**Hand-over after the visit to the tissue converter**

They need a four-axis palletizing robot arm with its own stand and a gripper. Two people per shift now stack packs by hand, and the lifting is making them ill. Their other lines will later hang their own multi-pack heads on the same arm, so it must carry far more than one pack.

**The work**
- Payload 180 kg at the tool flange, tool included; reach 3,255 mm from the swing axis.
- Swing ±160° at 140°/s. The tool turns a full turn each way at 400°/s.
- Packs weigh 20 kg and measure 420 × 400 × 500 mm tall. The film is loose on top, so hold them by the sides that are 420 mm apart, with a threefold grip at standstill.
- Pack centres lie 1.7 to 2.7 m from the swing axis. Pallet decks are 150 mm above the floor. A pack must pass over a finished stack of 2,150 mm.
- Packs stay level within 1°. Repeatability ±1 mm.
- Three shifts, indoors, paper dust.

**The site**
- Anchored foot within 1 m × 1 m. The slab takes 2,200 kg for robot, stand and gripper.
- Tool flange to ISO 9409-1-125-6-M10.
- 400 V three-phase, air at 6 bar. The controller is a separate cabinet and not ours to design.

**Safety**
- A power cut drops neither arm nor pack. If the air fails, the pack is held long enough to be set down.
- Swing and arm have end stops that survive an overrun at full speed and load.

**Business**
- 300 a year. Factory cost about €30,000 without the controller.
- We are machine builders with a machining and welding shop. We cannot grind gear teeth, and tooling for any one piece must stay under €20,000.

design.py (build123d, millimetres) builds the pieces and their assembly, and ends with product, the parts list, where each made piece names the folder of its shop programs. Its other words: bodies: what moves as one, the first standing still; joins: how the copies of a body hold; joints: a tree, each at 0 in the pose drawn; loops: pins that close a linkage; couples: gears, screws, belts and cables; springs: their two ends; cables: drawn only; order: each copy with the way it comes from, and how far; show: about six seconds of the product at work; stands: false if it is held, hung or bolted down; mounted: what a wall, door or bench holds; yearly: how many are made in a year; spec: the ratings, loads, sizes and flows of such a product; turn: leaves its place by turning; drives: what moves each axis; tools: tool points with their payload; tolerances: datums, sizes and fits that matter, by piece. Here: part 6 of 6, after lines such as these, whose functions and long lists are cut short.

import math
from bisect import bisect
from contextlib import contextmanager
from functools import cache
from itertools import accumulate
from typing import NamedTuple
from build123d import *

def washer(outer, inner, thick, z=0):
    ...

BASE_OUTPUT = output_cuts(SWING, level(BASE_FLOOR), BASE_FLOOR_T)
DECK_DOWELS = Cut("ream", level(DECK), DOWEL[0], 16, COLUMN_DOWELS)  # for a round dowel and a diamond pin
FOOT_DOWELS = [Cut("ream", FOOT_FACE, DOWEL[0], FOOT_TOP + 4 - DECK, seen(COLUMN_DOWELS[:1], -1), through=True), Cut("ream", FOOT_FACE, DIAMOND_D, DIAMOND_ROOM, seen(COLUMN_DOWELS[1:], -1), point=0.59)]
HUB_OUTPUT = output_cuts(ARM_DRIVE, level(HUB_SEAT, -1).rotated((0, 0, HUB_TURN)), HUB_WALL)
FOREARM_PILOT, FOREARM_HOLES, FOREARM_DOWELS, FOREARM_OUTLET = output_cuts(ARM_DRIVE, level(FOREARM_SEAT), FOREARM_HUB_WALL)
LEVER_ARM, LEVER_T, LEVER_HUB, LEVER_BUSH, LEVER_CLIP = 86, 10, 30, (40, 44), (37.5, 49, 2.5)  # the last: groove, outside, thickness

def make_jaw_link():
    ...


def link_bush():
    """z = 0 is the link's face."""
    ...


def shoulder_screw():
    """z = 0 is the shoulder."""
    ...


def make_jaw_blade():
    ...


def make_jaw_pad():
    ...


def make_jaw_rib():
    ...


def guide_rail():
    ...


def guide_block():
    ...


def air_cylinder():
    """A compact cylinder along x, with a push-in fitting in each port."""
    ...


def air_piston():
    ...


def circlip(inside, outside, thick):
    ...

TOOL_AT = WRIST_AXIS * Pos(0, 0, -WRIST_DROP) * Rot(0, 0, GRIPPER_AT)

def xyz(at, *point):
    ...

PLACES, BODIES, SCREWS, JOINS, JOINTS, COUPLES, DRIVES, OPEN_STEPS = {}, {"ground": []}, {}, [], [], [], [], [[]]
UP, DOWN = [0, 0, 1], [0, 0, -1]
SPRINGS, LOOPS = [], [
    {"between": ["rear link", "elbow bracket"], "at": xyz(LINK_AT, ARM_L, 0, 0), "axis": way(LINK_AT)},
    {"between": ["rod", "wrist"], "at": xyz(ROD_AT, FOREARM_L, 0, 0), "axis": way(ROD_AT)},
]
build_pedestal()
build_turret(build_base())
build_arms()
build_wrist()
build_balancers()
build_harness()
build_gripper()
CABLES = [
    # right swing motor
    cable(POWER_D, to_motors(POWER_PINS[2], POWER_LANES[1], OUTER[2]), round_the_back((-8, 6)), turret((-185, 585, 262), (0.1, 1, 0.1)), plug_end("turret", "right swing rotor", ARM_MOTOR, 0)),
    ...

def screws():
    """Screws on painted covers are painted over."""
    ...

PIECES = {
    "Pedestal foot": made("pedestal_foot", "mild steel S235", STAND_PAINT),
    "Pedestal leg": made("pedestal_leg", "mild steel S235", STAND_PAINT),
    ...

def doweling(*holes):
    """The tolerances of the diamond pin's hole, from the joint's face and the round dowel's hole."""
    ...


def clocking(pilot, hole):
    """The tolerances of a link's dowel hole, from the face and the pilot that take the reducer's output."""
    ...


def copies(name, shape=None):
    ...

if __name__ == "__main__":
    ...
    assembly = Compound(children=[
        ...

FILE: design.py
        *copies("Lever bush", washer(LEVER_BUSH[1] + 0.04, LEVER_BUSH[0], LEVER_T)),  # Lever bush
        *copies("Lever circlip", circlip(*LEVER_CLIP)),  # Lever circlip
        *copies("Guide rail", guide_rail()),  # Guide rail
        *copies("Guide block", guide_block()),  # Guide block
        *copies("Guide screw"),  # Guide screw
        *copies("Air cylinder", air_cylinder()),  # Air cylinder
        *copies("Air piston", air_piston()),  # Air piston
        *copies("Cylinder screw"),  # Cylinder screw
        *copies("Jaw blade", make_jaw_blade()),  # Jaw blade
        *copies("Jaw pad", make_jaw_pad()),  # Jaw pad
        *copies("Jaw rib", make_jaw_rib()),  # Jaw rib
        *copies("Jaw link", make_jaw_link()),  # Jaw link
        *copies("Link bush", link_bush()),  # Link bush
        *copies("Link pin", shoulder_screw()),  # Link pin
        *copies("Jaw screw"),  # Jaw screw
        *copies("Piston screw"),  # Piston screw
        *copies("Gripper screw"),  # Gripper screw
    ])

ARM_KG, PEDESTAL_KG, GRIPPER_KG = 1600, 350, 42
product = {
    "name": "Four-axis palletizing robot, 180 kg, 3,255 mm",
    "yearly": 300,
    "pieces": PIECES | screws(),
    "bodies": BODIES,
    "joins": JOINS,
    "joints": JOINTS,
    "loops": LOOPS,
    "couples": COUPLES,
    "drives": DRIVES,
    "springs": SPRINGS,
    "tools": [{"on": "Tool flange-1", "at": xyz(TOOL_AT), "payload_kg": 180}],
    "cables": CABLES,
    "order": OPEN_STEPS[0],
    "stands": False,
    "mounted": ["Pedestal foot-1"],
    "tolerances": {"Base": clocking(*BASE_OUTPUT[::2]), "Lower arm": clocking(*HUB_OUTPUT[::2]), "Forearm": clocking(FOREARM_PILOT, FOREARM_DOWELS), "Turret drum": doweling(DECK_DOWELS), "Turret column": doweling(*FOOT_DOWELS)},
    "spec": {
        "grams": 1000 * (ARM_KG + PEDESTAL_KG + GRIPPER_KG),
        "volts": 400,
        "mates": [["Tool flange-1", "PCD 125"]],
        "loads": [{"on": "Tool flange-1", "newtons": 1770, "way": DOWN, "at": xyz(TOOL_AT)}],
    },
    "show": [
        {"move": {"far jaw": 50}, "seconds": 0.4},
        {"move": {"shoulder": 8, "elbow": -6}, "seconds": 0.7},
        {"move": {"far jaw": 0}, "seconds": 0.4},
        {"move": {"shoulder": -45, "elbow": 38}, "seconds": 1.1},
        {"move": {"swing": -110, "turn": 90}, "seconds": 1.2},
        {"move": {"shoulder": -15, "elbow": -8}, "seconds": 0.9},
        {"move": {"far jaw": 50}, "seconds": 0.3},
        {"move": {"shoulder": -35, "elbow": 25}, "seconds": 0.6},
        {"move": {"swing": 0, "turn": 0, "shoulder": 0, "elbow": 0, "far jaw": 0}, "seconds": 1.3},
    ],
}
